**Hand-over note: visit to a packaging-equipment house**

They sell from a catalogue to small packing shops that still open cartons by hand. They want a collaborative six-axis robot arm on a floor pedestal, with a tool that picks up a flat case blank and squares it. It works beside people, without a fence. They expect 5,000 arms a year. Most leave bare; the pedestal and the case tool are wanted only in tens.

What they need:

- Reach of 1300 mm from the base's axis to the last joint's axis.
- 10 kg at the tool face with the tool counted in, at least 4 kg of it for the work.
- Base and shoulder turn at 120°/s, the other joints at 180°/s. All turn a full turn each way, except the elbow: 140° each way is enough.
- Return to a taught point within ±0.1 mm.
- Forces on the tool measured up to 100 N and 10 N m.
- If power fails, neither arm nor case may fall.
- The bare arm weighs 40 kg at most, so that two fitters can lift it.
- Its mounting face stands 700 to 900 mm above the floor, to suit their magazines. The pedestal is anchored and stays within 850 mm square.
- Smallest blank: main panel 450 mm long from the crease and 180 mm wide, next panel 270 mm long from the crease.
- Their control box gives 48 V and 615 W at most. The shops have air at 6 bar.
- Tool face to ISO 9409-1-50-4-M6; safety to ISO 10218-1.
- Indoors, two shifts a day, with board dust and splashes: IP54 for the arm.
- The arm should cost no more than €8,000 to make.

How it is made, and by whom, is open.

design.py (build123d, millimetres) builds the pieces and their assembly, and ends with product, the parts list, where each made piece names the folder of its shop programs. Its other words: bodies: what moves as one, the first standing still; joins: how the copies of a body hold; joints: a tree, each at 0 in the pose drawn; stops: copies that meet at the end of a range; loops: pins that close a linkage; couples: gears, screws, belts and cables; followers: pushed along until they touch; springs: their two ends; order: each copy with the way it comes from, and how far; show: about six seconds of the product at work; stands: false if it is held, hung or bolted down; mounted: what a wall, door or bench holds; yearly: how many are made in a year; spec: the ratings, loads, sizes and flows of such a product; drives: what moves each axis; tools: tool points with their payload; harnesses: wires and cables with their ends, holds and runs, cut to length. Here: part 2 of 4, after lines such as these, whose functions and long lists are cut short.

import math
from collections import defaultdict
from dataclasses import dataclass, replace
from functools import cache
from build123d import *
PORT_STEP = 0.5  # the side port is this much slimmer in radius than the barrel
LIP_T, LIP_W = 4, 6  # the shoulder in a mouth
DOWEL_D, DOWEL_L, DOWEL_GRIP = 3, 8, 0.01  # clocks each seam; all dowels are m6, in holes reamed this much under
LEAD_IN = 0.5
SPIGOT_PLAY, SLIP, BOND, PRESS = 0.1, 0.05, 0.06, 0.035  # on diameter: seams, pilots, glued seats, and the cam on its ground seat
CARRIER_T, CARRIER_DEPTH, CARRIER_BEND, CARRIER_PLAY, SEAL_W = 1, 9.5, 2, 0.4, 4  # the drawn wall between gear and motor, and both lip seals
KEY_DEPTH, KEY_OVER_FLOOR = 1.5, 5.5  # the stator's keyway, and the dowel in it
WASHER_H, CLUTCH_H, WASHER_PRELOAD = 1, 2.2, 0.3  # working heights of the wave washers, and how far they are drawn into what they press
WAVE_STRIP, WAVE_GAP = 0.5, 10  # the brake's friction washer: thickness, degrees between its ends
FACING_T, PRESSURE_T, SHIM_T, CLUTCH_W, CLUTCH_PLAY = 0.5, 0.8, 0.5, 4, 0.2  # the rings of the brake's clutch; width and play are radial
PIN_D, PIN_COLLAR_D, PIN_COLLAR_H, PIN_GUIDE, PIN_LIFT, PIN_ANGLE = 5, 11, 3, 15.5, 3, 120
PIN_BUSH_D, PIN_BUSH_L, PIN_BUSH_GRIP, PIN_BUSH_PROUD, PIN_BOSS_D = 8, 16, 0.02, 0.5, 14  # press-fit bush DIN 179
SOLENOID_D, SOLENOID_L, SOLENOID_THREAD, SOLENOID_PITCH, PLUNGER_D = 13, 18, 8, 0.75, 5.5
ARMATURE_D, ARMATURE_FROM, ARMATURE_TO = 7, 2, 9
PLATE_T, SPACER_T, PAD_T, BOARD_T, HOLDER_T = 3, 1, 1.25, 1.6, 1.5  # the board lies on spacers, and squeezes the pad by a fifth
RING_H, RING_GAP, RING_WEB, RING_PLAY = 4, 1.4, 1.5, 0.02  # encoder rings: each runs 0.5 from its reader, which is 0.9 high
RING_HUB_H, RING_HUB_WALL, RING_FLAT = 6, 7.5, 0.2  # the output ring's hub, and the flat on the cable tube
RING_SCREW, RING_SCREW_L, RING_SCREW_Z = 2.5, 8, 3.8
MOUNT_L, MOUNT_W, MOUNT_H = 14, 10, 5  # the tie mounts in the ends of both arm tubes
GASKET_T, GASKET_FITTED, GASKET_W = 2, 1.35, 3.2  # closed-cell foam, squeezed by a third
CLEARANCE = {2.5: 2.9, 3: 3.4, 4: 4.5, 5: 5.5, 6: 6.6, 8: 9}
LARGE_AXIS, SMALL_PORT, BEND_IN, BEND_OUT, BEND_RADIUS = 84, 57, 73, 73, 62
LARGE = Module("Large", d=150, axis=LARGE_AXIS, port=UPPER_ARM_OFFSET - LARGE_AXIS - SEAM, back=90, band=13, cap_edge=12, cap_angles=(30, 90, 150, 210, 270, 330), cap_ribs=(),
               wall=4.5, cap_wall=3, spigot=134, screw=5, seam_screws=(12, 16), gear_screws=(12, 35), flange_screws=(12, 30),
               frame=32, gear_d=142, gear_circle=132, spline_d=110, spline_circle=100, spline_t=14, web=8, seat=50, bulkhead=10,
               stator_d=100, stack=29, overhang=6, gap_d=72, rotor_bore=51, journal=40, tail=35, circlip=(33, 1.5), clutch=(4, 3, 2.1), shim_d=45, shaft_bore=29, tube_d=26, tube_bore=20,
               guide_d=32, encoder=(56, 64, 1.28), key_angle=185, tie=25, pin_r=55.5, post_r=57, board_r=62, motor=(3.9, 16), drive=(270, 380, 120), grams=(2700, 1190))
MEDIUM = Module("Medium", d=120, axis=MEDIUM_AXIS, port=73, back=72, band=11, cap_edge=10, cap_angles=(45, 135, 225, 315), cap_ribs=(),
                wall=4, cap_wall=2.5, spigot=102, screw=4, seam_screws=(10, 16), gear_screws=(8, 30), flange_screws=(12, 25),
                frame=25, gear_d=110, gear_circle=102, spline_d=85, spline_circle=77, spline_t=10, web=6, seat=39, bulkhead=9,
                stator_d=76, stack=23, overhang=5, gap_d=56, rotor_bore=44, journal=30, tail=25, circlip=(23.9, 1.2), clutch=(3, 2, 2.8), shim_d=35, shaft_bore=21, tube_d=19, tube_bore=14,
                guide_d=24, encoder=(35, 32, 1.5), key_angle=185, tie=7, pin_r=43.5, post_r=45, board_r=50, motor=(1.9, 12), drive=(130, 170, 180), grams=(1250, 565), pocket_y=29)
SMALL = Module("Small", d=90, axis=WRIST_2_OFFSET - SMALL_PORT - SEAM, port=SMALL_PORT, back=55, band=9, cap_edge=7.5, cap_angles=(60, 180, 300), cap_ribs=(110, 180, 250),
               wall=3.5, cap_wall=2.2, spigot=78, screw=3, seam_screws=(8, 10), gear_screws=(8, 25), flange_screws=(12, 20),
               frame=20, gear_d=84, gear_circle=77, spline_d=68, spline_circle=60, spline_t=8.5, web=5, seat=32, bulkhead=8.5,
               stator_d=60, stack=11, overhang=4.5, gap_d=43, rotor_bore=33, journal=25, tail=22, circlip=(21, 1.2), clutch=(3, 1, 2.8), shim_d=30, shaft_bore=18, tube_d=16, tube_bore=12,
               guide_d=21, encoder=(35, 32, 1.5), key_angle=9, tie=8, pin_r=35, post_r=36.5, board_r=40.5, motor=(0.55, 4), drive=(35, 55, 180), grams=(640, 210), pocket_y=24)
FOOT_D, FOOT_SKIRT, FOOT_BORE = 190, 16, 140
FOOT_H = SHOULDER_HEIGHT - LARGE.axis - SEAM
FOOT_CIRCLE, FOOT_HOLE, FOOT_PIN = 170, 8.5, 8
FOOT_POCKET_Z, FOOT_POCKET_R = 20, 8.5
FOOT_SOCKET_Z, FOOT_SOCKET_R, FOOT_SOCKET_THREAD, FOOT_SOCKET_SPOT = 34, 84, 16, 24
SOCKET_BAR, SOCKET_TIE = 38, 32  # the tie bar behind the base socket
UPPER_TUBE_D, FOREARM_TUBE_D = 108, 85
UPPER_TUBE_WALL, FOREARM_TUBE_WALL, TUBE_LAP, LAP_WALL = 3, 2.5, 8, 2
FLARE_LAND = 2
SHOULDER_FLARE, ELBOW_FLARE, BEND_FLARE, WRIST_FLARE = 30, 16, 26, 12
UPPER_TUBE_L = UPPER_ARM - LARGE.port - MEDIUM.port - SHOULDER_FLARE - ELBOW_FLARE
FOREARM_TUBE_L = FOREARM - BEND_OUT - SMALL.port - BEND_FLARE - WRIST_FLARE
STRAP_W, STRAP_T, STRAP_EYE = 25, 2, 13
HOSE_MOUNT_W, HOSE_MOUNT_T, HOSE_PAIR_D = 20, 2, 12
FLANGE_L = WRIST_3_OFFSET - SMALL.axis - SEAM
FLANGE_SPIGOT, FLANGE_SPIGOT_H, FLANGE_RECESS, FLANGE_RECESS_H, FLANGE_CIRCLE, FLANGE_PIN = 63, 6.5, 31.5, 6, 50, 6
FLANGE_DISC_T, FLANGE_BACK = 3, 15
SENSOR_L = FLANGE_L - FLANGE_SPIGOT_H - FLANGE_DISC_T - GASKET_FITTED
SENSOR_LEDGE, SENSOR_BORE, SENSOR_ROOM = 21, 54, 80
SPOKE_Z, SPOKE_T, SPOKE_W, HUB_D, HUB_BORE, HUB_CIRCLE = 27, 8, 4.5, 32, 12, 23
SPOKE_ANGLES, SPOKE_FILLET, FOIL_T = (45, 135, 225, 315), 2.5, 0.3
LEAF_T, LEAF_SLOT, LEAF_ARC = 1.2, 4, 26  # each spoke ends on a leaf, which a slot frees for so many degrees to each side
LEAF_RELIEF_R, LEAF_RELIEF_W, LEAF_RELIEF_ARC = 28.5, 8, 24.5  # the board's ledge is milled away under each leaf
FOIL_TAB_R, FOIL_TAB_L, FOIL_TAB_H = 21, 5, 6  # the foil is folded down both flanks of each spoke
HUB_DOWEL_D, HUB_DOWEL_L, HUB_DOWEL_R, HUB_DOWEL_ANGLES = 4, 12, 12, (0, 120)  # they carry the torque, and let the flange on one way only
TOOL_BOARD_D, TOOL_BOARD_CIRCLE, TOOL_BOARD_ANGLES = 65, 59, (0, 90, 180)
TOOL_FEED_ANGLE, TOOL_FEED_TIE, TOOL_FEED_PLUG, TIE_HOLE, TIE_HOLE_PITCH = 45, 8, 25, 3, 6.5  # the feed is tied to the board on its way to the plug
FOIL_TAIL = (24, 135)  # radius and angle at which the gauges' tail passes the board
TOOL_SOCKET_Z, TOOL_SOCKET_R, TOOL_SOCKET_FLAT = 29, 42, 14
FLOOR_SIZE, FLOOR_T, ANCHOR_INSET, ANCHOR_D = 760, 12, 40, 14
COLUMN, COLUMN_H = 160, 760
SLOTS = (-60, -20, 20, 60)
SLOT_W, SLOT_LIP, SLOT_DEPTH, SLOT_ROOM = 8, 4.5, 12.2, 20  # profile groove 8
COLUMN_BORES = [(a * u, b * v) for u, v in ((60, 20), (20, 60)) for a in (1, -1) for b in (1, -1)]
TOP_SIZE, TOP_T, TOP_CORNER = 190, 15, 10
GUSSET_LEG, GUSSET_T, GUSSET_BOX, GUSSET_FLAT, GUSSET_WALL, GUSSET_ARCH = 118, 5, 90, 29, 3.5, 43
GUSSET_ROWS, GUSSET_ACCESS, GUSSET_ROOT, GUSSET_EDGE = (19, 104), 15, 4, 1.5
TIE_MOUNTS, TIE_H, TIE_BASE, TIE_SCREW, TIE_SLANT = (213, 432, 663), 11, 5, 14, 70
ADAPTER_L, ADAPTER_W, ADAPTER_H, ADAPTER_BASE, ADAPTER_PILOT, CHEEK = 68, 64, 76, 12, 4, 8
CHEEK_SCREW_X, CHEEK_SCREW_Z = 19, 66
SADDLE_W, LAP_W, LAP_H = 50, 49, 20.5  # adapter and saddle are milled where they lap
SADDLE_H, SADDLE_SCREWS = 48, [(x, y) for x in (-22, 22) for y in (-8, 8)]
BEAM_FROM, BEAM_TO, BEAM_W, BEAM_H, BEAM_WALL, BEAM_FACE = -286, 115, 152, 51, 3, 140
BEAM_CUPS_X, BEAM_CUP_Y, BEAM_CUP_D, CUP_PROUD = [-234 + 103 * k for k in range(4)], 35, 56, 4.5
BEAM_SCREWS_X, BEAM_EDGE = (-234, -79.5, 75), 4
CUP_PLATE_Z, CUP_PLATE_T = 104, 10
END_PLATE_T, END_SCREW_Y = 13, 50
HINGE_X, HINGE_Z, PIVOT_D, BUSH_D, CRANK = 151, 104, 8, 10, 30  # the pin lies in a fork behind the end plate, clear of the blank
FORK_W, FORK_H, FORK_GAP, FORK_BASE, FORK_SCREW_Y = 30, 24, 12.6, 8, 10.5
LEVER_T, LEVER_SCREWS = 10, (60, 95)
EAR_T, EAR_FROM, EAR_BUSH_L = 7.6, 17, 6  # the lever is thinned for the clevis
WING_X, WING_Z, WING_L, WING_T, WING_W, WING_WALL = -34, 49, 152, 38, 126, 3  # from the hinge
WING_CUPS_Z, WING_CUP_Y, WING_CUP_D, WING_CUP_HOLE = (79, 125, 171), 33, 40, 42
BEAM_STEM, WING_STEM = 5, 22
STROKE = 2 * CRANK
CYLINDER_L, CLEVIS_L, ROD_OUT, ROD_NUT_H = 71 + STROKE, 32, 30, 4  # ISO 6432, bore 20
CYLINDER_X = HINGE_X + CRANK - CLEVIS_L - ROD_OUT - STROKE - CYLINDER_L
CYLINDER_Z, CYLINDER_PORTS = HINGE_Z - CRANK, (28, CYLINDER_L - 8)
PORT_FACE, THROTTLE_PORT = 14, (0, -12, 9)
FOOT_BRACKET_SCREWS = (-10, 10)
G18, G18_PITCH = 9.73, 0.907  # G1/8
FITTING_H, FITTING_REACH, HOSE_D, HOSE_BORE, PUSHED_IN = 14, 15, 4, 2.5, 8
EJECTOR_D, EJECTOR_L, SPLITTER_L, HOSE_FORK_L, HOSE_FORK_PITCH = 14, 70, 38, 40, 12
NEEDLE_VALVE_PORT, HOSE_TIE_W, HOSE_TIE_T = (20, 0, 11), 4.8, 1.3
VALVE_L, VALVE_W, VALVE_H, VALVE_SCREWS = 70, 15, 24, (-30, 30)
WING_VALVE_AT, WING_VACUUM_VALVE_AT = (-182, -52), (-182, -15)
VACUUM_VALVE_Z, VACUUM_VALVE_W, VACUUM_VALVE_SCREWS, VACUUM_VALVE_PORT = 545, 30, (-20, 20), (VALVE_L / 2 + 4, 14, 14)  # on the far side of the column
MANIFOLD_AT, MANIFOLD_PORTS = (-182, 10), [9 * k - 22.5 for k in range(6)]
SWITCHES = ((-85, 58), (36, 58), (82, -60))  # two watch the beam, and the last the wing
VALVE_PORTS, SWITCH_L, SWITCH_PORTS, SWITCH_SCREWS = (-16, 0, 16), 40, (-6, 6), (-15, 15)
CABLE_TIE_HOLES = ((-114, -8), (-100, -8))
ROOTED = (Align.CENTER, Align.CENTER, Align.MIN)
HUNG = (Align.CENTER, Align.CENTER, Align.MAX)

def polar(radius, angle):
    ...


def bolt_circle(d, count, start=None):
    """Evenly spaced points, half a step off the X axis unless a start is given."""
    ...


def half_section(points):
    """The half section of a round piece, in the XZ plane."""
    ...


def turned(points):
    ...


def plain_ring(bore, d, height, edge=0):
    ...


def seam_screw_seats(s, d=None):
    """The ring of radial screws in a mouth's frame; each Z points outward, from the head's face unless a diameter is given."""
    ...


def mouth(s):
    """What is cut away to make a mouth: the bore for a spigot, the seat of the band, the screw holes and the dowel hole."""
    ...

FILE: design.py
def make_flexspline(s):
    """The hat: a thin toothed sleeve, a diaphragm and a flange turned outward."""
    inner, rim = s.pitch_d - 0.8, s.gear_circle - 2.4 * s.screw
    with BuildPart() as piece:
        revolve(half_section([(inner, s.web + 1), (s.pitch_d + 0.8, s.web + 1), (s.pitch_d + 0.8, s.hat - 1.8), (rim, s.hat - 1.8), (rim, s.hat - 3), (s.gear_d - SLIP, s.hat - 3),
                              (s.gear_d - SLIP, s.hat, LEAD_IN), (rim, s.hat), (rim, s.hat - 1), (inner, s.hat - 1)]), Axis.Z)
        with Locations(*bolt_circle(s.gear_circle, s.gear_screws[0])):
            Cylinder(CLEARANCE[s.screw] / 2, s.hat, align=ROOTED, mode=Mode.SUBTRACT)
    return piece.part


def make_wave_generator(s):
    """The cam with its flexible ball bearing, drawn round."""
    d, low = s.pitch_d - 0.9, s.web + 1
    return turned([(s.journal + 3, low), (d - 11, low), (d - 11, low + 1), (d - 3, low + 1), (d - 3, low), (d, low), (d, s.race), (d - 3, s.race), (d - 3, s.race - 1),
                   (d - 11, s.race - 1), (d - 11, s.race), (s.journal + 3, s.race, LEAD_IN)])


def roller_track(s, play):
    middle = (s.race + s.hat - 2) / 2
    return [(s.spline_d + play, middle - 2), (s.spline_d + 4 + play, middle), (s.spline_d + play, middle + 2)]


def make_main_bearing_inner(s):
    with BuildPart() as piece:
        revolve(half_section([(s.pitch_d + 3, s.race), (s.spline_d, s.race), *roller_track(s, 0), (s.spline_d, s.hat - 4), (s.pitch_d + 3, s.hat - 4)]), Axis.Z)
        with Locations(*bolt_circle(s.spline_circle, s.flange_screws[0], 0)):
            Cylinder(s.screw / 2, s.flange_screws[1] + 3, align=ROOTED, mode=Mode.SUBTRACT)
    return piece.part


def make_main_bearing_outer(s):
    bore, low = s.spline_d + 0.06, s.race + 1.5
    with BuildPart() as piece:
        revolve(half_section([(bore, low), (s.gear_d - SLIP, low, LEAD_IN), (s.gear_d - SLIP, s.hat - 3), (bore, s.hat - 3), *roller_track(s, 0.06)[::-1]]), Axis.Z)
        with Locations(*bolt_circle(s.gear_circle, s.gear_screws[0])):
            Cylinder(CLEARANCE[s.screw] / 2, s.hat, align=ROOTED, mode=Mode.SUBTRACT)
    return piece.part


def make_stator(s):
    with BuildPart() as piece:
        revolve(half_section([(s.gap_d, 0), (s.stator_d, 0), (s.stator_d, s.stack, LEAD_IN), (s.gap_d, s.stack)]), Axis.Z)
        add(make_windings(s), mode=Mode.SUBTRACT)
        with Locations((s.stator_d / 2, 0)):
            Box(2 * KEY_DEPTH, DOWEL_D + 0.1, s.stack, align=ROOTED, mode=Mode.SUBTRACT)
    return piece.part


@cache
def make_windings(s):
    """Eighteen slots and two potted end windings."""
    bore, d = s.gap_d + 2, s.stator_d - 5
    with BuildPart() as piece:
        revolve(half_section([(bore, -s.overhang, 1), (d, -s.overhang, 1), (d, 0), (bore, 0)]), Axis.Z)
        with PolarLocations((bore + d) / 4, 18, 10):
            Box((d - bore) / 2 - 1, s.gap_d / 11, s.stack, align=ROOTED)
        revolve(half_section([(bore, s.stack), (d, s.stack), (d, s.stack + s.overhang, 3), (bore, s.stack + s.overhang, 1)]), Axis.Z)
    return piece.part


def make_rotor(s):
    """A steel ring with twenty magnets."""
    d = s.gap_d - 1.2
    with BuildPart() as piece:
        revolve(half_section([(s.rotor_bore, 0, LEAD_IN), (d, 0), (d, s.stack), (s.rotor_bore, s.stack)]), Axis.Z)
        with PolarLocations(d / 2, 20, 9):
            Box(4, 1, s.stack, align=ROOTED, mode=Mode.SUBTRACT)
    return piece.part


def ball_track(bore, d, width, play):
    """The shoulders of the inner ring, and the groove between them."""
    shoulder, half = bore + 0.32 * (d - bore) + play, 0.115 * (d - bore)
    return [(shoulder, width / 2 - half), (shoulder, width / 2 + half, 0, 1.25 * half)]


def make_bearing_inner(bore, d, width):
    track = ball_track(bore, d, width, 0)
    return turned([(bore, 0, width / 25), (track[0][0], 0), *track, (track[0][0], width), (bore, width, width / 25)])


def make_bearing_outer(bore, d, width):
    """The outer ring with its balls and seals."""
    track, land = ball_track(bore, d, width, 0.06), d - (d - bore) / 3
    return turned([(track[0][0], width - 0.5), (land, width - 0.5), (land, width), (d, width, width / 25), (d, 0, width / 25), (land, 0), (land, 0.5), (track[0][0], 0.5), *track])


def make_preload_washer(s):
    return plain_ring(s.bearing_d - 6, s.bearing_d - 0.8, WASHER_H + WASHER_PRELOAD)


def make_facing(s):
    return plain_ring(s.tail + 2 * CLUTCH_PLAY, s.tail + 2 * CLUTCH_W, FACING_T)


def make_friction_washer(s):
    """A joint's nested washers press with 380, 255 and 95 N in the three sizes, at 1050 MPa at most. The shim over them is chosen on the slip test, in steps of 0.1,
    so that the dry facings (friction 0.35) slip at 5, 2.45 and 0.8 N m: 505, 247 and 80 N m at the joint. The stretched arm with its rated load asks up to 255 and 125
    of shoulder and elbow, which a friction of 0.2 still holds with a tenth to spare. With the gear's own friction a stop gives the large and medium gears up to 786 and 379 N m
    for a moment, which their supplier must confirm; the small ones bear their 115."""
    waves, count, _ = s.clutch
    inner, outer, rise = s.tail / 2 + CLUTCH_PLAY, s.tail / 2 + CLUTCH_W, CLUTCH_H + WASHER_PRELOAD - count * WAVE_STRIP
    stations = 8 * waves
    with BuildPart() as washer:
        for k in range(stations + 1):
            angle = WAVE_GAP / 2 + (360 - WAVE_GAP) * k / stations
            lift = rise * (1 - math.cos(math.radians(waves * angle))) / 2
            with BuildSketch(Plane.XZ.rotated((0, 0, angle))):
                with Locations((inner, lift)):
                    Rectangle(outer - inner, WAVE_STRIP, align=(Align.MIN, Align.MIN))
        loft()
    return washer.part


def make_pin_bush():
    """Spreads the star's blow over its whole length: 80 MPa at most on the casting."""
    return turned([(PIN_D, -PIN_BUSH_L), (PIN_BUSH_D, -PIN_BUSH_L, 0.7), (PIN_BUSH_D, 0), (PIN_D, 0, LEAD_IN)])


def make_circlip(s):
    inner = s.circlip[0] / 2
    with BuildPart() as piece:
        with BuildSketch():
            with Locations((0, 0.6)):
                Circle(inner + 2.6)
            with Locations((0, -inner - 1)):
                RectangleRounded(11, 6, 1)
            Circle(inner, mode=Mode.SUBTRACT)
            Rectangle(3, inner + 6, align=(Align.CENTER, Align.MAX), mode=Mode.SUBTRACT)
            with Locations((-3.5, -inner - 1.8), (3.5, -inner - 1.8)):
                Circle(1, mode=Mode.SUBTRACT)
        extrude(amount=s.circlip[1])
    return piece.part


def make_lip_seal(lip, d):
    """The grease lies toward +Z."""
    return turned([(lip + 1.6, 0), (d, 0), (d, SEAL_W, 0.3), (d - 2.4, SEAL_W), (d - 2.4, 1.2), (lip + 3.1, 1.2), (lip + 1.6, 3.6), (lip, 3.6), (lip, 2.8)])


def make_motor_encoder_ring(s):
    """Stops on the end of the shaft, with its tracks toward the board."""
    step = RING_H - RING_WEB
    return turned([(s.tail, 0, 0.3), (s.ring_d, 0, 0.3), (s.ring_d, RING_H, 0.3), (s.shaft_bore, RING_H), (s.shaft_bore, step), (s.tail, step)])


def make_output_encoder_ring(s):
    """Held by a set screw on a flat, so that it comes back to its zero when the board under it is changed."""
    hub = s.neck + 2 * RING_HUB_WALL
    with BuildPart() as piece:
        revolve(half_section([(s.neck, 0, 0.2), (s.ring_d, 0, 0.3), (s.ring_d, 2), (hub, 2), (hub, RING_HUB_H, 0.3), (s.neck, RING_HUB_H)]), Axis.Z)
        with Locations(Pos(0, 0, RING_SCREW_Z) * Rot(X=-90)):
            Cylinder(RING_SCREW / 2, s.ring_d, align=ROOTED, mode=Mode.SUBTRACT)
    return piece.part


def make_solenoid():
    """The plunger is captive between its pole and its back."""
    nose, bore, end = PLUNGER_D + 0.1, ARMATURE_D + 0.1, ARMATURE_TO + PIN_LIFT
    return turned([(nose, -PLATE_T), (SOLENOID_THREAD, -PLATE_T), (SOLENOID_THREAD, 0), (SOLENOID_D, 0), (SOLENOID_D, SOLENOID_L, 0.5), (0, SOLENOID_L), (0, end), (bore, end),
                   (bore, ARMATURE_FROM), (nose, ARMATURE_FROM)])


def make_plunger():
    return turned([(0, -PLATE_T), (PLUNGER_D, -PLATE_T, 0.3), (PLUNGER_D, ARMATURE_FROM), (ARMATURE_D, ARMATURE_FROM), (ARMATURE_D, ARMATURE_TO), (0, ARMATURE_TO)])


def make_tie_mount():
    """Its curved base is bonded into a bore along X; a tie passes under the bridge."""
    bore = FOREARM_TUBE_D - 2 * FOREARM_TUBE_WALL - 2 * LAP_WALL
    with BuildPart() as piece:
        Box(MOUNT_L, MOUNT_W, 2, align=ROOTED)
        Box(MOUNT_L - 4, MOUNT_W / 2, MOUNT_H, align=ROOTED)
        with Locations((0, 0, 2)):
            Box(4, MOUNT_W, 1.5, align=ROOTED, mode=Mode.SUBTRACT)
        with Locations(Pos(0, 0, bore / 2) * Rot(Y=-90)):
            Cylinder(bore / 2, 2 * MOUNT_L, mode=Mode.INTERSECT)
    return piece.part


# ================================================================ foot, tubes and bend
def foot_section():
    s, neck = LARGE, FOOT_H - LARGE.band
    return [(FOOT_BORE + 14, 0, LEAD_IN), (FOOT_D, 0, LEAD_IN), (FOOT_D, FOOT_SKIRT), (s.d, neck - FLARE_LAND), (s.d, neck), (s.collar, neck), (s.collar, FOOT_H),
            (s.spigot, FOOT_H, LEAD_IN), (s.spigot, neck), (s.throat, neck), (s.throat, neck - LIP_T), (FOOT_BORE, neck - LIP_T), (FOOT_BORE + 4, 14), (FOOT_BORE + 14, 7)]


def foot_pocket():
    """A square notch with a round end about a bolt that lies on +X."""
    with BuildSketch() as notch:
        with Locations(Pos(FOOT_CIRCLE / 2 - FOOT_POCKET_R * math.sqrt(2), 0) * Rot(Z=-45)):
            RectangleRounded(50, 50, FOOT_POCKET_R, align=(Align.MIN, Align.MIN))
    return notch.sketch


def make_foot():
    with BuildPart() as piece:
        revolve(half_section(foot_section()), Axis.Z)
        with Locations((0, 0, FOOT_H)):
            add(mouth(LARGE), mode=Mode.SUBTRACT)
        with BuildSketch(Plane.XY.offset(FOOT_POCKET_Z)):
            with PolarLocations(0, 4, 45):
                add(foot_pocket())
        extrude(amount=FOOT_H, mode=Mode.SUBTRACT)
        with Locations(*bolt_circle(FOOT_CIRCLE, 4)):
            Cylinder(FOOT_HOLE / 2, FOOT_POCKET_Z, align=ROOTED, mode=Mode.SUBTRACT)
        with Locations(*bolt_circle(FOOT_CIRCLE, 2)):  # pin seats
            Cylinder(FOOT_PIN / 2 + 0.025, 9, align=ROOTED, mode=Mode.SUBTRACT)
        with Locations(Pos(-FOOT_SOCKET_R, 0, FOOT_SOCKET_Z) * Rot(Y=-90)):  # seat of the socket
            Cylinder(FOOT_SOCKET_SPOT / 2, 20, align=ROOTED, mode=Mode.SUBTRACT)
            Cylinder(FOOT_SOCKET_THREAD / 2, 20, align=HUNG, mode=Mode.SUBTRACT)
    return piece.part


def flare_section(s, d, wall, length):
    """The end of a tube in the frame of the mouth that takes it: spigot, land, hollow flare, and a lap inside the tube."""
    rise, run, bore = (s.d - d) / 2, length - FLARE_LAND, d - 2 * wall
    inner, throat = bore - 2 * LAP_WALL, s.spigot - 4 * s.screw
    hollow = [(inner, length - 0.4 * run), (throat, -2), (throat, -s.band + 0.3)] if throat > inner else [(inner, 4), (throat, -2), (throat, -s.band + 0.3)]
    return [(s.spigot - SPIGOT_PLAY, -s.band + 0.3, LEAD_IN), (s.spigot - SPIGOT_PLAY, 0), (s.d, 0), (s.d, FLARE_LAND), (d, length, 0, round(0.6 * (rise**2 + run**2) / rise)),
            (bore - 0.2, length), (bore - 0.2, length + TUBE_LAP, LEAD_IN), (inner, length + TUBE_LAP), *hollow]


FLARES = {"shoulder": (LARGE, UPPER_TUBE_D, UPPER_TUBE_WALL, SHOULDER_FLARE), "elbow": (MEDIUM, UPPER_TUBE_D, UPPER_TUBE_WALL, ELBOW_FLARE),
          "bend": (MEDIUM, FOREARM_TUBE_D, FOREARM_TUBE_WALL, BEND_FLARE), "wrist": (SMALL, FOREARM_TUBE_D, FOREARM_TUBE_WALL, WRIST_FLARE)}


def flare(s, *tube):
    with BuildPart() as piece:
        revolve(half_section(flare_section(s, *tube)), Axis.Z)
        with Locations(*seam_screw_seats(s, s.spigot)):
            Cylinder(s.screw / 2, 2 * s.screw + 1, align=HUNG, mode=Mode.SUBTRACT)
        with Locations((0, s.dowel_r, -s.band)):
            Cylinder((DOWEL_D - DOWEL_GRIP) / 2, 6, align=ROOTED, mode=Mode.SUBTRACT)
    return piece.part


def make_shoulder_flare():
    return flare(*FLARES["shoulder"])


def make_elbow_flare():
    return flare(*FLARES["elbow"])


def make_bend_flare():
    return flare(*FLARES["bend"])


def make_wrist_flare():
    return flare(*FLARES["wrist"])


def make_upper_arm_tube():
    return plain_ring(UPPER_TUBE_D - 2 * UPPER_TUBE_WALL, UPPER_TUBE_D, UPPER_TUBE_L)


def make_forearm_tube():
    return plain_ring(FOREARM_TUBE_D - 2 * FOREARM_TUBE_WALL, FOREARM_TUBE_D, FOREARM_TUBE_L)


BEND_MOUTHS = (Pos(0, 0, BEND_IN), Pos(BEND_OUT, 0, 0) * Rot(Y=90))


def knee(radius, up, out):
    """A quarter of a ring, with straight ends along +Z and +X."""
    with BuildPart() as body:
        with BuildSketch(Plane((0, 0, BEND_RADIUS), x_dir=(1, 0, 0), z_dir=(0, 0, 1))) as section:
            Circle(radius)
        revolve(axis=Axis((BEND_RADIUS, 0, BEND_RADIUS), (0, -1, 0)), revolution_arc=90)
        extrude(section.sketch, amount=up - BEND_RADIUS)
        extrude(body.faces().sort_by(Axis.X)[-1], amount=out - BEND_RADIUS)
    return body.part


@cache
def bend_skin(stock=0):
    with BuildPart() as skin:
        add(knee(MEDIUM.r - PORT_STEP, BEND_IN + stock, BEND_OUT + stock))
    return skin.part


@cache
def bend_room():
    """Cored out behind the shoulders of both mouths."""
    s = MEDIUM
    with BuildPart() as room:
        add(knee(s.r - PORT_STEP - s.wall, BEND_IN, BEND_OUT))
        for face in BEND_MOUTHS:
            split(bisect_by=Plane(face).offset(-s.band - LIP_T), keep=Keep.BOTTOM)
        with Locations(*BEND_MOUTHS):
            Cylinder(s.throat / 2, 2 * (s.band + LIP_T + 1))
    return room.part


def make_elbow_bend():
    with BuildPart() as piece:
        add(bend_skin())
        add(bend_room(), mode=Mode.SUBTRACT)
        for face in BEND_MOUTHS:
            with Locations(face):
                add(mouth(MEDIUM), mode=Mode.SUBTRACT)
    return piece.part


# ================================================================ force sensor and tool flange: Z runs from the mouth to the tool
HUB_DOWELS = [polar(HUB_DOWEL_R, angle) for angle in HUB_DOWEL_ANGLES]
LEAF_SLOT_R = SENSOR_BORE / 2 + LEAF_T + LEAF_SLOT / 2


def sensor_body_section():
    s = SMALL
    return [(s.spigot, 0, LEAD_IN), (s.collar, 0), (s.collar, s.band), (s.d, s.band), (s.d, SENSOR_L), (SENSOR_ROOM, SENSOR_L), (SENSOR_ROOM, SPOKE_Z + SPOKE_T),
            (HUB_BORE, SPOKE_Z + SPOKE_T, LEAD_IN), (HUB_BORE, SPOKE_Z), (SENSOR_BORE, SPOKE_Z), (SENSOR_BORE, SENSOR_LEDGE), (s.throat, SENSOR_LEDGE), (s.throat, s.band), (s.spigot, s.band)]


def spoke_windows():
    with BuildSketch() as windows:
        Circle(SENSOR_BORE / 2)
        Circle(HUB_D / 2, mode=Mode.SUBTRACT)
        with PolarLocations(0, 2, 45, 180):
            Rectangle(SENSOR_ROOM, SPOKE_W, mode=Mode.SUBTRACT)
        fillet(windows.vertices().filter_by(lambda v: abs(v.Y) > 0.01), SPOKE_FILLET)
    return windows.sketch


def leaf_slots(radius, width, arc):
    """One curved slot across the end of each spoke."""
    with BuildSketch() as slots:
        for angle in SPOKE_ANGLES:
            with BuildLine(mode=Mode.PRIVATE) as middle:
                CenterArc((0, 0), radius, angle - arc, 2 * arc)
            SlotArc(middle.wire(), width)
    return slots.sketch


def make_sensor_body():
    """Four gauged spokes carry the hub that the tool flange is screwed to. Their leaves give way along the spokes, so a side force bends the two that lie across it.
    100 N gives the gauges 90 microstrain sideways and 48 along the axis; the wrist's 55 N m gives 240 MPa at most, half the yield."""
    with BuildPart() as piece:
        revolve(half_section(sensor_body_section()), Axis.Z)
        with Locations(Rot(X=180)):
            add(mouth(SMALL), mode=Mode.SUBTRACT)
        extrude(spoke_windows(), amount=SENSOR_L, mode=Mode.SUBTRACT)
        extrude(leaf_slots(LEAF_RELIEF_R, LEAF_RELIEF_W, LEAF_RELIEF_ARC), amount=SPOKE_Z, dir=(0, 0, 1), mode=Mode.SUBTRACT)
        extrude(leaf_slots(LEAF_SLOT_R, LEAF_SLOT, LEAF_ARC), amount=SENSOR_L, dir=(0, 0, 1), mode=Mode.SUBTRACT)
        with Locations(*bolt_circle(HUB_CIRCLE, 6)):
            Cylinder(CLEARANCE[4] / 2, SENSOR_L, align=ROOTED, mode=Mode.SUBTRACT)
        with Locations(*HUB_DOWELS):
            Cylinder((HUB_DOWEL_D + 0.02) / 2, SENSOR_L, align=ROOTED, mode=Mode.SUBTRACT)
        with Locations(*[(*polar(TOOL_BOARD_CIRCLE / 2, angle), SENSOR_LEDGE) for angle in TOOL_BOARD_ANGLES]):
            Cylinder(1.25, 6, align=ROOTED, mode=Mode.SUBTRACT)
        with Locations(Pos(0, -TOOL_SOCKET_R, TOOL_SOCKET_Z) * Rot(X=90)):
            Box(SMALL.d, TOOL_SOCKET_FLAT, 10, align=ROOTED, mode=Mode.SUBTRACT)
            Cylinder(4, TOOL_SOCKET_R - SENSOR_BORE / 2 + 1, align=HUNG, mode=Mode.SUBTRACT)
    return piece.part


def tool_flange_section():
    """The origin is the middle of the tool face."""
    hub, disc = SPOKE_Z + SPOKE_T - FLANGE_L, -FLANGE_SPIGOT_H - FLANGE_DISC_T
    return [(0, hub - 2), (HUB_BORE - SLIP, hub - 2, LEAD_IN), (HUB_BORE - SLIP, hub), (HUB_D, hub), (HUB_D, -FLANGE_BACK), (FLANGE_SPIGOT, -FLANGE_BACK, LEAD_IN), (FLANGE_SPIGOT, disc),
            (SMALL.d, disc), (SMALL.d, -FLANGE_SPIGOT_H, 1), (FLANGE_SPIGOT, -FLANGE_SPIGOT_H), (FLANGE_SPIGOT, 0, LEAD_IN), (FLANGE_RECESS, 0, LEAD_IN),
            (FLANGE_RECESS, -FLANGE_RECESS_H), (0, -FLANGE_RECESS_H)]


def make_tool_flange():
    with BuildPart() as piece:
        revolve(half_section(tool_flange_section()), Axis.Z)
        with Locations(*bolt_circle(FLANGE_CIRCLE, 4)):
            CounterSinkHole(3, 3 + LEAD_IN, 9.5, 90)
        with Locations((0, -FLANGE_CIRCLE / 2)):
            CounterSinkHole(FLANGE_PIN / 2, FLANGE_PIN / 2 + LEAD_IN, 7, 90)
        with Locations(*[(x, y, SPOKE_Z + SPOKE_T - FLANGE_L) for x, y in bolt_circle(HUB_CIRCLE, 6)]):
            Cylinder(2, 9.2, align=ROOTED, mode=Mode.SUBTRACT)
        with Locations(*[(x, y, SPOKE_Z + SPOKE_T - FLANGE_L) for x, y in HUB_DOWELS]):
            Cylinder((HUB_DOWEL_D - DOWEL_GRIP) / 2, HUB_DOWEL_L / 2 + 1, align=ROOTED, mode=Mode.SUBTRACT)
    return piece.part


def make_flange_gasket():
    return plain_ring(FLANGE_SPIGOT, SMALL.d - 1, GASKET_T)


def make_tool_board():
    with BuildPart() as piece:
        with BuildSketch():
            Circle(TOOL_BOARD_D / 2)
            with Locations((0, -TOOL_BOARD_D / 2)):
                SlotOverall(32, 16, rotation=90, mode=Mode.SUBTRACT)
            with Locations(Rot(Z=FOIL_TAIL[1]) * Pos(FOIL_TAIL[0], 0)):
                SlotOverall(12, 4, rotation=90, mode=Mode.SUBTRACT)
            with Locations(*[polar(TOOL_BOARD_CIRCLE / 2, angle) for angle in TOOL_BOARD_ANGLES]):
                Circle(1.35, mode=Mode.SUBTRACT)
            with Locations(*[Rot(Z=TOOL_FEED_ANGLE) * Pos(TOOL_FEED_TIE, side * TIE_HOLE_PITCH / 2) for side in (1, -1)]):
                Circle(TIE_HOLE / 2, mode=Mode.SUBTRACT)
        extrude(amount=BOARD_T)
    return piece.part

def make_gauge_foil():
    """Eight half bridges on one flexible circuit: each spoke is read on its back for bending along the axis, and on its two flanks for bending across it."""
    with BuildPart() as piece:
        with BuildSketch():
            Circle(HUB_D / 2 + 1.5)
            with PolarLocations(0, 2, 45, 180):
                Rectangle(SENSOR_BORE - 2, SPOKE_W + 2 * FOIL_T)
            Circle(HUB_D / 2 - 0.6, mode=Mode.SUBTRACT)
        extrude(amount=FOIL_T)
        with Locations(*[Rot(Z=angle) * Pos(FOIL_TAB_R, side * (SPOKE_W + FOIL_T) / 2) for angle in SPOKE_ANGLES for side in (1, -1)]):
            Box(FOIL_TAB_L, FOIL_T, FOIL_TAB_H, align=HUNG)
    return piece.part


def make_tool_socket():
    return turned([(0, -15), (8, -15), (8, 0), (10, 0), (10, 2), (8, 2), (8, 8, 0.4), (6, 8), (6, 7), (0, 7)])


def make_base_socket():
    with BuildPart() as piece:
        revolve(half_section([(0, -14), (FOOT_SOCKET_THREAD, -14), (FOOT_SOCKET_THREAD, 0), (22, 0), (22, 4), (17, 4), (17, 16, 0.5), (0, 16)]), Axis.Z)
        with Locations((-3.4, 0)):
            Box(2, 6, SOCKET_BAR, align=HUNG)
            with Locations((0, 0, -SOCKET_BAR)):
                Box(2, 10, 3, align=ROOTED)
    return piece.part


def make_base_plug():
    """Angled; the cable leaves toward -X."""
    with BuildPart() as piece:
        revolve(half_section([(17, -7), (21, -7, 0.5), (21, 4), (18, 4), (18, 22, 3), (0, 22), (0, 0), (17, 0)]), Axis.Z)
        with Locations(Pos(0, 0, 12) * Rot(Y=-90)):
            Cone(7, 6, 30, align=ROOTED)
    return piece.part


# ================================================================ pedestal
def quarters(points):
    """The points, and their turns by 90, 180 and 270 degrees."""
    return [[(x * c - y * n, x * n + y * c) for x, y in points] for c, n in ((1, 0), (0, 1), (-1, 0), (0, -1))]


GUSSET_FEET = sum(quarters([(COLUMN / 2 + row, y) for row in GUSSET_ROWS for y in SLOTS]), [])


def make_floor_plate():
    with BuildPart() as piece:
        with BuildSketch():
            RectangleRounded(FLOOR_SIZE, FLOOR_SIZE, TOP_CORNER)
            with GridLocations(FLOOR_SIZE - 2 * ANCHOR_INSET, FLOOR_SIZE - 2 * ANCHOR_INSET, 2, 2):  # for the floor anchors
                Circle(ANCHOR_D / 2, mode=Mode.SUBTRACT)
            with Locations(*GUSSET_FEET):
                Circle(4, mode=Mode.SUBTRACT)
        extrude(amount=FLOOR_T)
    return piece.part


def column_section():
    """Outline with sixteen T-slots, and the chambers inside it."""
    half, lip, root = COLUMN / 2, COLUMN / 2 - SLOT_LIP, COLUMN / 2 - SLOT_DEPTH
    flank = [(half, SLOT_W / 2), (lip, SLOT_W / 2), (lip, SLOT_ROOM / 2), (lip - 3.5, SLOT_ROOM / 2), (root, 5.5)]
    side = [(half, 3 - half), *[p for y in SLOTS for p in [(x, y - w) for x, w in flank] + [(x, y + w) for x, w in flank[::-1]]], (half, half - 3), (half - 0.9, half - 0.9)]
    cells = [[(54, y - 7), (half - 3.5, y - 7), (half - 3.5, y + 7), (54, y + 7)] for y in (-40, 0, 40)]
    cells.append([(54, 54), (64.5, 54), (64.5, 64.5), (54, 64.5)])
    return sum(quarters(side), []), [sum(quarters([(50, -46), (50, 46)]), []), *[turn for cell in cells for turn in quarters(cell)]]


def make_column():
    outline, chambers = column_section()
    with BuildPart() as piece:
        with BuildSketch():
            Polygon(*outline, align=None)
            for chamber in chambers:
                Polygon(*chamber, align=None, mode=Mode.SUBTRACT)
        extrude(amount=COLUMN_H)
        with Locations(*[(x, y, COLUMN_H) for x, y in COLUMN_BORES]):
            Cylinder(4, 22, align=HUNG, mode=Mode.SUBTRACT)
    return piece.part


def make_top_plate():
    with BuildPart() as piece:
        with BuildSketch():
            RectangleRounded(TOP_SIZE, TOP_SIZE, TOP_CORNER)
            with Locations(*bolt_circle(FOOT_CIRCLE, 4)):
                Circle(4, mode=Mode.SUBTRACT)
            with Locations(*bolt_circle(FOOT_CIRCLE, 2)):
                Circle((FOOT_PIN - DOWEL_GRIP) / 2, mode=Mode.SUBTRACT)
        extrude(amount=TOP_T)
        with Locations(*[(x, y, TOP_T) for x, y in COLUMN_BORES]):
            CounterBoreHole(CLEARANCE[8] / 2, 7.5, 8.5)
    return piece.part


def gusset_section():
    """Two legs, a hollow box between them, and an arch inside the box."""
    box, flat = GUSSET_BOX - GUSSET_WALL, GUSSET_FLAT - GUSSET_WALL * math.tan(math.pi / 8)
    with BuildSketch() as profile:
        Polygon((0, 0), (GUSSET_LEG, 0), (GUSSET_LEG, GUSSET_T), (GUSSET_BOX, GUSSET_T), (GUSSET_BOX, GUSSET_FLAT), (GUSSET_FLAT, GUSSET_BOX),
                (GUSSET_T, GUSSET_BOX), (GUSSET_T, GUSSET_LEG), (0, GUSSET_LEG), align=None)
        fillet(profile.vertices().filter_by(lambda v: math.isclose(v.X + v.Y, GUSSET_BOX + GUSSET_T)), GUSSET_ROOT)
        fillet(profile.vertices().filter_by(lambda v: v.X + v.Y > GUSSET_LEG), GUSSET_EDGE)
        with BuildSketch(mode=Mode.SUBTRACT) as chamber:
            Polygon((GUSSET_T, GUSSET_T), (box, GUSSET_T), (box, flat), (flat, box), (GUSSET_T, box), align=None)
            with Locations((GUSSET_T, GUSSET_T)):
                Circle(GUSSET_ARCH + GUSSET_WALL, mode=Mode.SUBTRACT)
            fillet(chamber.vertices(), GUSSET_EDGE)
        with BuildSketch(mode=Mode.SUBTRACT) as vault:
            with Locations((GUSSET_T, GUSSET_T)):
                Rectangle(box, box, align=(Align.MIN, Align.MIN))
                Circle(GUSSET_ARCH, mode=Mode.INTERSECT)
            fillet(vault.vertices(), GUSSET_EDGE)
    return profile.sketch


def gusset_screw_seats():
    """Those into the floor plate (the leg along X), and those into the column (the leg along Y)."""
    return ([Pos(row, GUSSET_T, z) * Rot(X=-90) for row in GUSSET_ROWS for z in SLOTS], [Pos(GUSSET_T, row, z) * Rot(Y=90) for row in GUSSET_ROWS for z in SLOTS])


def make_gusset():
    with BuildPart() as piece:
        extrude(gusset_section(), amount=COLUMN / 2, both=True)
        for seats in gusset_screw_seats():
            with Locations(*seats):
                Cylinder(CLEARANCE[8] / 2, GUSSET_T, align=HUNG, mode=Mode.SUBTRACT)
            with Locations(*seats[:len(SLOTS)]):
                Cylinder(GUSSET_ACCESS / 2, GUSSET_BOX, align=ROOTED, mode=Mode.SUBTRACT)
    return piece.part


def make_slot_nut(m):
    with BuildPart() as piece:
        with BuildSketch(Plane.YZ):
            Polygon((-4.3, -6.4), (4.3, -6.4), (6.75, -4), (6.75, 0), (3.9, 0), (3.9, 1.2), (-3.9, 1.2), (-3.9, 0), (-6.75, 0), (-6.75, -4), align=None)
        extrude(amount=11, both=True)
        Hole(m / 2)
    return piece.part


def make_tie_block():
    """X runs along the column's groove; a tie passes either way under the bridge at the origin."""
    with BuildPart() as piece:
        with Locations((TIE_SCREW / 2, 0)):
            Box(TIE_SCREW + 16, 20, TIE_BASE, align=ROOTED)
        Box(16, 20, TIE_H, align=ROOTED)
        chamfer(piece.edges().group_by(Axis.Z)[-1], 1)
        with Locations((0, 0, TIE_BASE)):
            Box(6, 20, 2.5, align=ROOTED, mode=Mode.SUBTRACT)
            Box(16, 6, 2.5, align=ROOTED, mode=Mode.SUBTRACT)
        Box(16, SLOT_W - 0.2, 2, align=HUNG)
        with Locations((TIE_SCREW, 0)):
            Hole(CLEARANCE[5] / 2)
    return piece.part


def strap_eye(d, slant=0):
    return Pos((d + STRAP_EYE) / 2 + STRAP_T, 0) * Rot(X=slant)


def make_strap(d, eye_w=STRAP_W, slant=0):
    """Hook-and-loop strap round a tube, with an eye for the hoses on +X."""
    with BuildPart() as piece:
        Cylinder(d / 2 + STRAP_T, STRAP_W, rotation=(0, 0, 180))
        with Locations(strap_eye(d, slant)):
            Cylinder(STRAP_EYE / 2 + 1.5, eye_w)
            Cylinder(STRAP_EYE / 2, eye_w, mode=Mode.SUBTRACT)
        Hole(d / 2)
    return piece.part


def make_hose_mount(d=None, slant=0):
    """The hoses lie on its bridge along X, and a tie passes under it. Its pliable base is stuck on flat, or at a slant round a housing."""
    with BuildPart() as piece:
        if d:
            with Locations(Pos(0, 0, -d / 2) * Rot(Z=-slant) * Rot(Y=90)):
                Cylinder(d / 2 + HOSE_MOUNT_T, 2 * HOSE_MOUNT_W)
                Cylinder(d / 2, 2 * HOSE_MOUNT_W, mode=Mode.SUBTRACT)
            Box(HOSE_MOUNT_W, HOSE_MOUNT_W, HOSE_MOUNT_W, mode=Mode.INTERSECT)
        else:
            Box(HOSE_MOUNT_W, HOSE_MOUNT_W, HOSE_MOUNT_T, align=ROOTED)
        with Locations((0, 0, MOUNT_H)):
            Box(HOSE_MOUNT_W / 2, MOUNT_W / 2, MOUNT_H - HOSE_MOUNT_T / 2, align=HUNG)
        with Locations((0, 0, MOUNT_H - 1.2)):
            Box(HOSE_TIE_W + 0.2, MOUNT_W, HOSE_TIE_T + 0.2, align=HUNG, mode=Mode.SUBTRACT)
    return piece.part


# ================================================================ suction tool
BEAM_CUPS = [(x, y) for y in (BEAM_CUP_Y, -BEAM_CUP_Y) for x in BEAM_CUPS_X]
WING_CUPS = [(y, z) for y in (WING_CUP_Y, -WING_CUP_Y) for z in WING_CUPS_Z]
SPLITTER_PORTS, TIED_HOSES = bolt_circle(12, 3), bolt_circle(4.8, 3)
PLATE_MIDDLE = CUP_PLATE_Z + CUP_PLATE_T / 2
CUP_PLATE_W = BEAM_W - 2 * BEAM_WALL
UNIT_SCREWS = [(x + dx, y) for x, y in (WING_VALVE_AT, WING_VACUUM_VALVE_AT, MANIFOLD_AT) for dx in VALVE_SCREWS] + [(x + dx, y) for x, y in SWITCHES for dx in SWITCH_SCREWS]


def channel(width, height, wall, base):
    """A U that stands on the X axis."""
    a, b = width / 2, width / 2 - wall
    return [(-a, 0), (a, 0), (a, height), (b, height), (b, base), (-b, base), (-b, height), (-a, height)]


def side_seats(xs, width, z):
    """Screw seats on both sides of the tool, each with Z outward."""
    return [Pos(x, side * width / 2, z) * Rot(X=-90 * side) for side in (1, -1) for x in xs]


def make_tool_adapter():
    with BuildPart() as piece:
        with BuildSketch(Plane.YZ):
            Polygon(*channel(ADAPTER_W, ADAPTER_H, CHEEK, ADAPTER_BASE), align=None)
        extrude(amount=ADAPTER_L / 2, both=True)
        Cylinder((FLANGE_RECESS - SPIGOT_PLAY) / 2, ADAPTER_PILOT, align=HUNG)  # ISO 9409-1-50-4-M6
        chamfer(piece.edges().sort_by(Axis.Z)[0], LEAD_IN)
        with Locations((0, 0, ADAPTER_H)):
            Box(ADAPTER_L, LAP_W, LAP_H, align=HUNG, mode=Mode.SUBTRACT)
        with Locations(*bolt_circle(FLANGE_CIRCLE, 4)):
            Cylinder(CLEARANCE[6] / 2, ADAPTER_BASE, align=ROOTED, mode=Mode.SUBTRACT)
        with Locations((0, -FLANGE_CIRCLE / 2)):
            Cylinder((FLANGE_PIN - DOWEL_GRIP) / 2, 7, align=ROOTED, mode=Mode.SUBTRACT)
        with Locations(*side_seats((-CHEEK_SCREW_X, CHEEK_SCREW_X), ADAPTER_W, CHEEK_SCREW_Z)):
            CounterSinkHole(CLEARANCE[5] / 2, 5.6, CHEEK + 1, 90)
    return piece.part


def make_beam_saddle():
    """Stands on the cup plate, astride the cylinder."""
    width = LAP_W - SPIGOT_PLAY
    with BuildPart() as piece:
        with BuildSketch(Plane.YZ):
            Polygon(*channel(SADDLE_W, SADDLE_H, CHEEK + 1, ADAPTER_BASE), align=None)
        extrude(amount=ADAPTER_L / 2, both=True)
        with Locations(*side_seats((0,), width, SADDLE_H)):
            Box(ADAPTER_L, 2 * LAP_H, CHEEK, align=ROOTED, mode=Mode.SUBTRACT)
        with Locations(*SADDLE_SCREWS):
            Cylinder(3, ADAPTER_BASE, align=ROOTED, mode=Mode.SUBTRACT)
        with Locations(*side_seats((-CHEEK_SCREW_X, CHEEK_SCREW_X), width, CUP_PLATE_Z - CHEEK_SCREW_Z)):
            Hole(2.5, CHEEK + 1)
    return piece.part


def cup_plate_outline():
    with BuildSketch() as flat:
        with Locations((BEAM_TO, 0)):
            Rectangle(BEAM_TO - BEAM_FROM - 30, CUP_PLATE_W, align=(Align.MAX, Align.CENTER))
        with Locations((-70, -42), (24, -46)):
            RectangleRounded(60, 32, 8, mode=Mode.SUBTRACT)
        with Locations((70, 0)):
            RectangleRounded(38, 36, 8, mode=Mode.SUBTRACT)
        with Locations(*BEAM_CUPS):
            Circle(5.25, mode=Mode.SUBTRACT)
    return flat.sketch


def make_cup_plate():
    """Carries cups, valves and cylinder inside the beam."""
    with BuildPart() as piece:
        extrude(cup_plate_outline(), amount=CUP_PLATE_T)
        for d, spots in ((CLEARANCE[6], [*SADDLE_SCREWS, *CABLE_TIE_HOLES]), (6, [(CYLINDER_X + x, 0) for x in FOOT_BRACKET_SCREWS]), (3, UNIT_SCREWS)):
            with Locations(*spots):
                Hole(d / 2)
        with Locations(*side_seats(BEAM_SCREWS_X, CUP_PLATE_W, CUP_PLATE_T / 2)):
            Hole(2.5, 11)
        with Locations(*[Pos(BEAM_TO, y, CUP_PLATE_T / 2) * Rot(Y=90) for y in (-END_SCREW_Y, END_SCREW_Y)]):
            Hole(2.5, 14)
    return piece.part


def beam_section():
    with BuildSketch() as profile:
        Polygon(*channel(BEAM_W, BEAM_H, BEAM_WALL, BEAM_WALL), align=None)
        fillet(profile.vertices().group_by(Axis.Y)[1], BEAM_EDGE - BEAM_WALL)
        fillet(profile.vertices().group_by(Axis.Y)[0], BEAM_EDGE)
    return profile.sketch


def make_beam():
    """The case is drawn flat against its face, which lies on z = 0."""
    with BuildPart() as piece:
        extrude(Plane.YZ.offset(BEAM_FROM) * beam_section(), amount=BEAM_TO - BEAM_FROM)
        with Locations(*BEAM_CUPS):
            Hole(BEAM_CUP_D / 2 + 1)
        with Locations(*side_seats(BEAM_SCREWS_X, BEAM_W, BEAM_FACE - PLATE_MIDDLE)):
            Hole(CLEARANCE[5] / 2, BEAM_WALL + 1)
    return piece.part


def make_end_plate():
    """Closes the beam; the origin is level with the middle of the beam, and the fork's screws are sunk from inside."""
    middle = BEAM_FACE - BEAM_H / 2
    with BuildPart() as piece:
        Box(END_PLATE_T, BEAM_W, BEAM_H, align=(Align.MIN, Align.CENTER, Align.CENTER))
        with Locations(*[Pos(0, y, PLATE_MIDDLE - middle) * Rot(Y=-90) for y in (-END_SCREW_Y, END_SCREW_Y)]):
            Hole(CLEARANCE[5] / 2)
        with Locations(*[Pos(0, y, HINGE_Z - middle) * Rot(Y=-90) for y in (-FORK_SCREW_Y, FORK_SCREW_Y)]):
            CounterBoreHole(CLEARANCE[5] / 2, 5, 6)
    return piece.part


FORK_PIVOT = HINGE_X - BEAM_TO - END_PLATE_T


def make_hinge_fork():
    with BuildPart() as piece:
        with BuildSketch(Plane.YZ):
            Polygon(*channel(FORK_W, FORK_PIVOT + FORK_H / 2, (FORK_W - FORK_GAP) / 2, FORK_BASE), align=None)
        extrude(amount=FORK_H / 2, both=True)
        with Locations(Pos(0, 0, FORK_PIVOT) * Rot(X=90)):
            Hole(PIVOT_D / 2)
        with Locations((0, -FORK_SCREW_Y), (0, FORK_SCREW_Y)):
            Hole(2.5, 11)
    return piece.part


def lever_outline():
    """About the hinge, with Y along the wing: the hub, the ear for the clevis, and the foot on the wing's back."""
    back, end, ear = WING_X + WING_T, LEVER_SCREWS[1] + 10, 11
    with BuildSketch() as flat:
        Polygon((-11, -11), (CRANK - ear, -11), (CRANK - ear, -CRANK - ear), (CRANK + 13, -CRANK - ear), (CRANK + 13, 14), (33, 17), (33, WING_Z), (20, end), (back, end),
                (back, WING_Z - 6), (-11, 24), align=None)
        fillet(flat.vertices().filter_by(lambda v: v.Y < -CRANK or v.X < -10), 9)
        fillet(flat.vertices().filter_by(lambda v: v.X > 15 and v.Y > -12), 3)
    return flat.sketch


def make_wing_lever():
    with BuildPart() as piece:
        extrude(lever_outline(), amount=LEVER_T / 2, both=True)
        with Locations(*[(CRANK, -EAR_FROM - CRANK / 2, side * (EAR_T + LEVER_T) / 2) for side in (1, -1)]):
            Box(2 * CRANK, CRANK, LEVER_T, mode=Mode.SUBTRACT)
        with Locations((0, 0), (CRANK, -CRANK)):
            Hole(BUSH_D / 2)
        with Locations((WING_X + WING_T + FITTING_H, WING_CUPS_Z[0])):  # passes a hose
            Hole(PIVOT_D / 2)
        with Locations(*[Pos(WING_X + WING_T, y, 0) * Rot(Y=-90) for y in LEVER_SCREWS]):
            Hole(2.5, 11)
    return piece.part


def make_wing():
    """A short length of rectangular tube, drawn about the hinge in the folded position."""
    back = WING_X + WING_T
    with BuildPart() as piece:
        with BuildSketch(Plane.XZ):
            with Locations((WING_X + WING_T / 2, WING_Z + WING_L / 2)):
                RectangleRounded(WING_T, WING_L, WING_WALL + 1)
                RectangleRounded(WING_T - 2 * WING_WALL, WING_L - 2 * WING_WALL, 1, mode=Mode.SUBTRACT)
        extrude(amount=WING_W / 2, both=True)
        levers = [(0, z) for z in LEVER_SCREWS]
        for x, d, spots in ((WING_X, WING_CUP_HOLE, WING_CUPS), (back, 10, WING_CUPS), (WING_X, 10, levers), (back, CLEARANCE[5], levers)):
            with Locations(*[Pos(x, y, z) * Rot(Y=90) for y, z in spots]):
                Hole(d / 2, WING_WALL + 1)
    return piece.part


def make_cup_stem(length, through):
    """Hexagon body toward +Z with a barb for the cup; the G1/8 thread passes a wall of that thickness."""
    with BuildPart() as piece:
        with BuildSketch():
            RegularPolygon(7, 6, major_radius=False)
        extrude(amount=length)
        Cylinder(4.5, length + 5, align=ROOTED)
        Cylinder(G18 / 2, through + 6, align=HUNG)
        Hole(2)
    return piece.part


def make_cup(d, height):
    """Bellows cup of one and a half folds."""
    fold, waist, step = 0.82 * d, 0.5 * d, (height - 5) / 3
    return turned([(9, 0), (16, 0), (16, 4), (fold, 4 + step), (fold, 5.5 + step), (waist + 4, 5 + 2 * step), (d, height - 0.8), (d, height), (d - 3, height),
                   (waist - 2, 5.5 + 2 * step), (fold - 8, 4.8 + step), (9, 5)])


def make_wing_cup():
    """Its lip is level with those of the beam when the wing is open. The bellows let it sink into its opening, so the wing's smooth face takes the push of the fold."""
    return make_cup(WING_CUP_D, WING_X + WING_T - WING_WALL + BEAM_FACE + CUP_PROUD - HINGE_Z - WING_STEM)


def make_fitting(arms):
    """Swivelling push-in elbow (one arm) or tee (two) with a female G1/8 thread."""
    with BuildPart() as piece:
        with BuildSketch():
            RegularPolygon(7, 6, major_radius=False)
        extrude(amount=8.5)
        Cylinder(4.5, FITTING_H, align=ROOTED)
        with Locations(Pos(FITTING_REACH, 0, FITTING_H) * Rot(Y=90)):
            Cylinder(5, 2 * FITTING_REACH if arms == 2 else FITTING_REACH + 5.5, align=HUNG)
            Cylinder(2, 2 * FITTING_REACH if arms == 2 else FITTING_REACH + 2, align=HUNG, mode=Mode.SUBTRACT)
        Cylinder(G18 / 2, 7.5, align=ROOTED, mode=Mode.SUBTRACT)
        Cylinder(1.5, FITTING_H, align=ROOTED, mode=Mode.SUBTRACT)
    return piece.part


def make_ejector():
    """In line: air enters at z = 0, and the vacuum port is at the far end."""
    return turned([(4, 0), (10, 0), (10, 8), (EJECTOR_D, 12), (EJECTOR_D, 34), (12, 35), (12, 39), (EJECTOR_D, 40), (EJECTOR_D, EJECTOR_L - 6), (11, EJECTOR_L - 4), (11, EJECTOR_L), (4, EJECTOR_L)])


def make_splitter():
    """One hose in at z = 0, three out at the far end."""
    with BuildPart() as piece:
        revolve(half_section([(HOSE_D, 0), (11, 0, 0.5), (11, 14), (22, 20), (22, SPLITTER_L, 1), (0, SPLITTER_L), (0, 24), (17, 24), (17, 21), (HOSE_D, 21)]), Axis.Z)
        with Locations(*[(x, y, SPLITTER_L) for x, y in SPLITTER_PORTS]):
            Hole(HOSE_D / 2, 15)
    return piece.part


def make_needle_valve():
    """Plugs into the splitter, and trims the air of the wing's ejectors to the 5 bar at which they draw best."""
    with BuildPart() as piece:
        revolve(half_section([(0, -PUSHED_IN), (HOSE_D, -PUSHED_IN), (HOSE_D, 0), (17, 0, 1), (17, 20, 1.5), (11, 20), (11, 30), (5, 30), (5, 33), (11, 33), (11, 39, 1), (0, 39)]), Axis.Z)
        with Locations(Pos(NEEDLE_VALVE_PORT) * Rot(Y=90)):
            Cylinder(5.5, NEEDLE_VALVE_PORT[0], align=HUNG)
            Cylinder(HOSE_D / 2, NEEDLE_VALVE_PORT[0] + 2, align=HUNG, mode=Mode.SUBTRACT)
        Cylinder(HOSE_BORE / 2, 2 * NEEDLE_VALVE_PORT[2], mode=Mode.SUBTRACT)
    return piece.part


def make_hose_tie():
    """Drawn tight round three hoses that run along Z."""
    with BuildPart() as piece:
        with BuildSketch():
            Polygon(*TIED_HOSES, align=None)
            offset(amount=HOSE_D / 2 + HOSE_TIE_T)
            with Locations((HOSE_D + HOSE_TIE_T, 0)):
                Rectangle(6, 6)
        extrude(amount=HOSE_TIE_W / 2, both=True)
        with BuildSketch():
            Polygon(*TIED_HOSES, align=None)
            offset(amount=HOSE_D / 2)
        extrude(amount=HOSE_TIE_W / 2, both=True, mode=Mode.SUBTRACT)
    return piece.part


def make_hose(far, radius, leave, enter, *spots):
    """Leaves a port at the origin along Z, bends at each of the points, and enters the port at the far frame."""
    out = Plane(far).z_dir
    with BuildPart() as piece:
        with BuildLine() as line:
            FilletPolyline((0, 0, -PUSHED_IN), (0, 0, leave), *spots, far.position + out * enter, far.position - out * PUSHED_IN, radius=radius)
        with BuildSketch(Plane.XY.offset(-PUSHED_IN)):
            Circle(HOSE_D / 2)
            Circle(HOSE_BORE / 2, mode=Mode.SUBTRACT)
        sweep(path=line.wire())
    return piece.part


def make_hose_fork():
    """Push-in Y: the supply enters at z = 0, and two hoses leave side by side."""
    with BuildPart() as piece:
        Cylinder(8, 18, align=ROOTED)
        with BuildSketch(Plane.XY.offset(16)):
            SlotCenterToCenter(HOSE_FORK_PITCH, 13)
        extrude(amount=18)
        with GridLocations(HOSE_FORK_PITCH, 0, 2, 1):
            with Locations((0, 0, HOSE_FORK_L)):
                Cylinder(5, 8, align=HUNG)
                Cylinder(2, HOSE_FORK_L - 20, align=HUNG, mode=Mode.SUBTRACT)
        Cylinder(4, 20, align=ROOTED, mode=Mode.SUBTRACT)
        with Locations((0, 0, 21)):
            Box(HOSE_FORK_PITCH + 5, 5, 4, mode=Mode.SUBTRACT)
    return piece.part


def make_air_block(length, ports, screws):
    """The outside of a valve, manifold or vacuum switch: push-in ports on top, and two screw holes."""
    with BuildPart() as piece:
        Box(length, VALVE_W, VALVE_H, align=ROOTED)
        fillet(piece.edges().filter_by(Axis.Z), 2)
        with Locations(*[(x, 0, VALVE_H) for x in ports]):
            Cylinder(3.8, 4, align=ROOTED)
            Cylinder(2, 8, mode=Mode.SUBTRACT)
        with Locations(*[(x, 0) for x in screws]):
            Hole(CLEARANCE[3] / 2)
    return piece.part


def make_cylinder():
    """ISO 6432; the origin is the rear pivot, the rod points to +Z and the G1/8 ports to +X."""
    front, low = CYLINDER_L, CYLINDER_L - 26 - STROKE
    with BuildPart() as piece:
        revolve(half_section([(0, 18), (27, 18, 1), (27, 40), (21.3, 40), (21.3, front - 16), (27, front - 16), (27, front, 1), (22, front), (22, front + 20, 1), (PIVOT_D + 0.1, front + 20),
                              (PIVOT_D + 0.1, front - 16), (20, front - 16), (20, low), (0, low)]), Axis.Z)
        with BuildSketch(Plane.XZ):
            Circle(10)
            Rectangle(20, 19, align=(Align.CENTER, Align.MIN))
            Circle(PIVOT_D / 2, mode=Mode.SUBTRACT)
        extrude(amount=8, both=True)
        with Locations(*[Pos(PORT_FACE, 0, z) * Rot(Y=90) for z in CYLINDER_PORTS]):
            Cylinder(6.8, 4, align=HUNG)
            Cylinder(G18 / 2, 7, align=HUNG, mode=Mode.SUBTRACT)
    return piece.part


def make_throttle():
    """A banjo with its needle on top and its push-in port toward -Y."""
    with BuildPart() as piece:
        revolve(half_section([(0, -5), (G18, -5), (G18, 0), (12, 0), (12, 16, 1), (6, 16), (6, 19), (0, 19)]), Axis.Z)
        with Locations(Pos(THROTTLE_PORT) * Rot(X=90)):
            Cylinder(4.5, 12, align=HUNG)
            Cylinder(HOSE_D / 2, PUSHED_IN, align=HUNG, mode=Mode.SUBTRACT)
    return piece.part


def make_vacuum_valve():
    """Air passes along X, beside the two screws that hold it to a groove of the column."""
    x, y, z = VACUUM_VALVE_PORT
    with BuildPart() as piece:
        with Locations((0, y / 2)):
            Box(VALVE_L, VACUUM_VALVE_W, VALVE_H, align=ROOTED)
        fillet(piece.edges().filter_by(Axis.Z), 2)
        with Locations(*[Pos(side * x, y, z) * Rot(Y=90 * side) for side in (1, -1)]):
            Cylinder(5.5, 5, align=HUNG)
            Cylinder(3, PUSHED_IN, align=HUNG, mode=Mode.SUBTRACT)
        with Locations(*[(along, 0) for along in VACUUM_VALVE_SCREWS]):
            Hole(CLEARANCE[5] / 2)
    return piece.part


def make_piston_rod():
    """Fully out, in the cylinder's frame."""
    piston, tip = CYLINDER_L - 16, CYLINDER_L + ROD_OUT + STROKE + 14
    return turned([(0, piston - 10), (19.9, piston - 10), (19.9, piston), (PIVOT_D, piston), (PIVOT_D, tip, 0.6), (0, tip)])


def make_clevis():  # ISO 8140, M8
    with BuildPart() as piece:
        with Locations((0, 0, 10)):
            Box(2 * PIVOT_D, 2 * PIVOT_D, CLEVIS_L, align=HUNG)
        chamfer(piece.edges().filter_by(Axis.Y).group_by(Axis.Z)[-1], 4)
        Cylinder(7, CLEVIS_L, align=HUNG)
        Box(2 * PIVOT_D, PIVOT_D, 4 * PIVOT_D, mode=Mode.SUBTRACT)
        Cylinder(PIVOT_D / 2, CLEVIS_L, align=HUNG, mode=Mode.SUBTRACT)
        with Locations(Rot(X=90)):
            Hole(PIVOT_D / 2)
    return piece.part


def make_cylinder_foot():
    pivot = CUP_PLATE_Z - CYLINDER_Z
    with BuildPart() as piece:
        with BuildSketch(Plane.YZ):
            Polygon(*channel(25, pivot + 10, 4.4, 4), align=None)
        extrude(amount=16, both=True)
        chamfer(piece.edges().filter_by(Axis.Y).group_by(Axis.Z)[-1], 9)
        with Locations(Pos(0, 0, pivot) * Rot(X=90)):
            Hole(PIVOT_D / 2)
        with Locations(*[(x, 0) for x in FOOT_BRACKET_SCREWS]):
            Hole(CLEARANCE[6] / 2)
    return piece.part


def make_bush():
    return turned([(PIVOT_D, -4.5), (BUSH_D, -4.5, 0.3), (BUSH_D, 0), (15, 0), (15, 1), (PIVOT_D, 1)])


def make_ejector_clip():
    """Self-adhesive; the ejector snaps in along X."""
    with BuildPart() as piece:
        with Locations((0, 8)):
            Box(19, 28, 1.5, align=ROOTED)
        with BuildSketch(Plane.YZ):
            with Locations((0, 2 + EJECTOR_D / 2)):
                Circle(EJECTOR_D / 2 + 1.2)
                Circle(EJECTOR_D / 2, mode=Mode.SUBTRACT)
                Rectangle(EJECTOR_D - 1.2, EJECTOR_D, align=(Align.CENTER, Align.MIN), mode=Mode.SUBTRACT)
        extrude(amount=6, both=True)
    return piece.part


# ================================================================ standard parts
HEADS = {2.5: (4.5, 2), 3: (5.5, 2.5), 4: (7, 3), 5: (8.5, 4), 6: (10, 5), 8: (13, 6)}  # ISO 4762: head, key
BUTTONS = {3: (5.7, 2), 5: (9.5, 3), 8: (14, 5)}  # ISO 7380
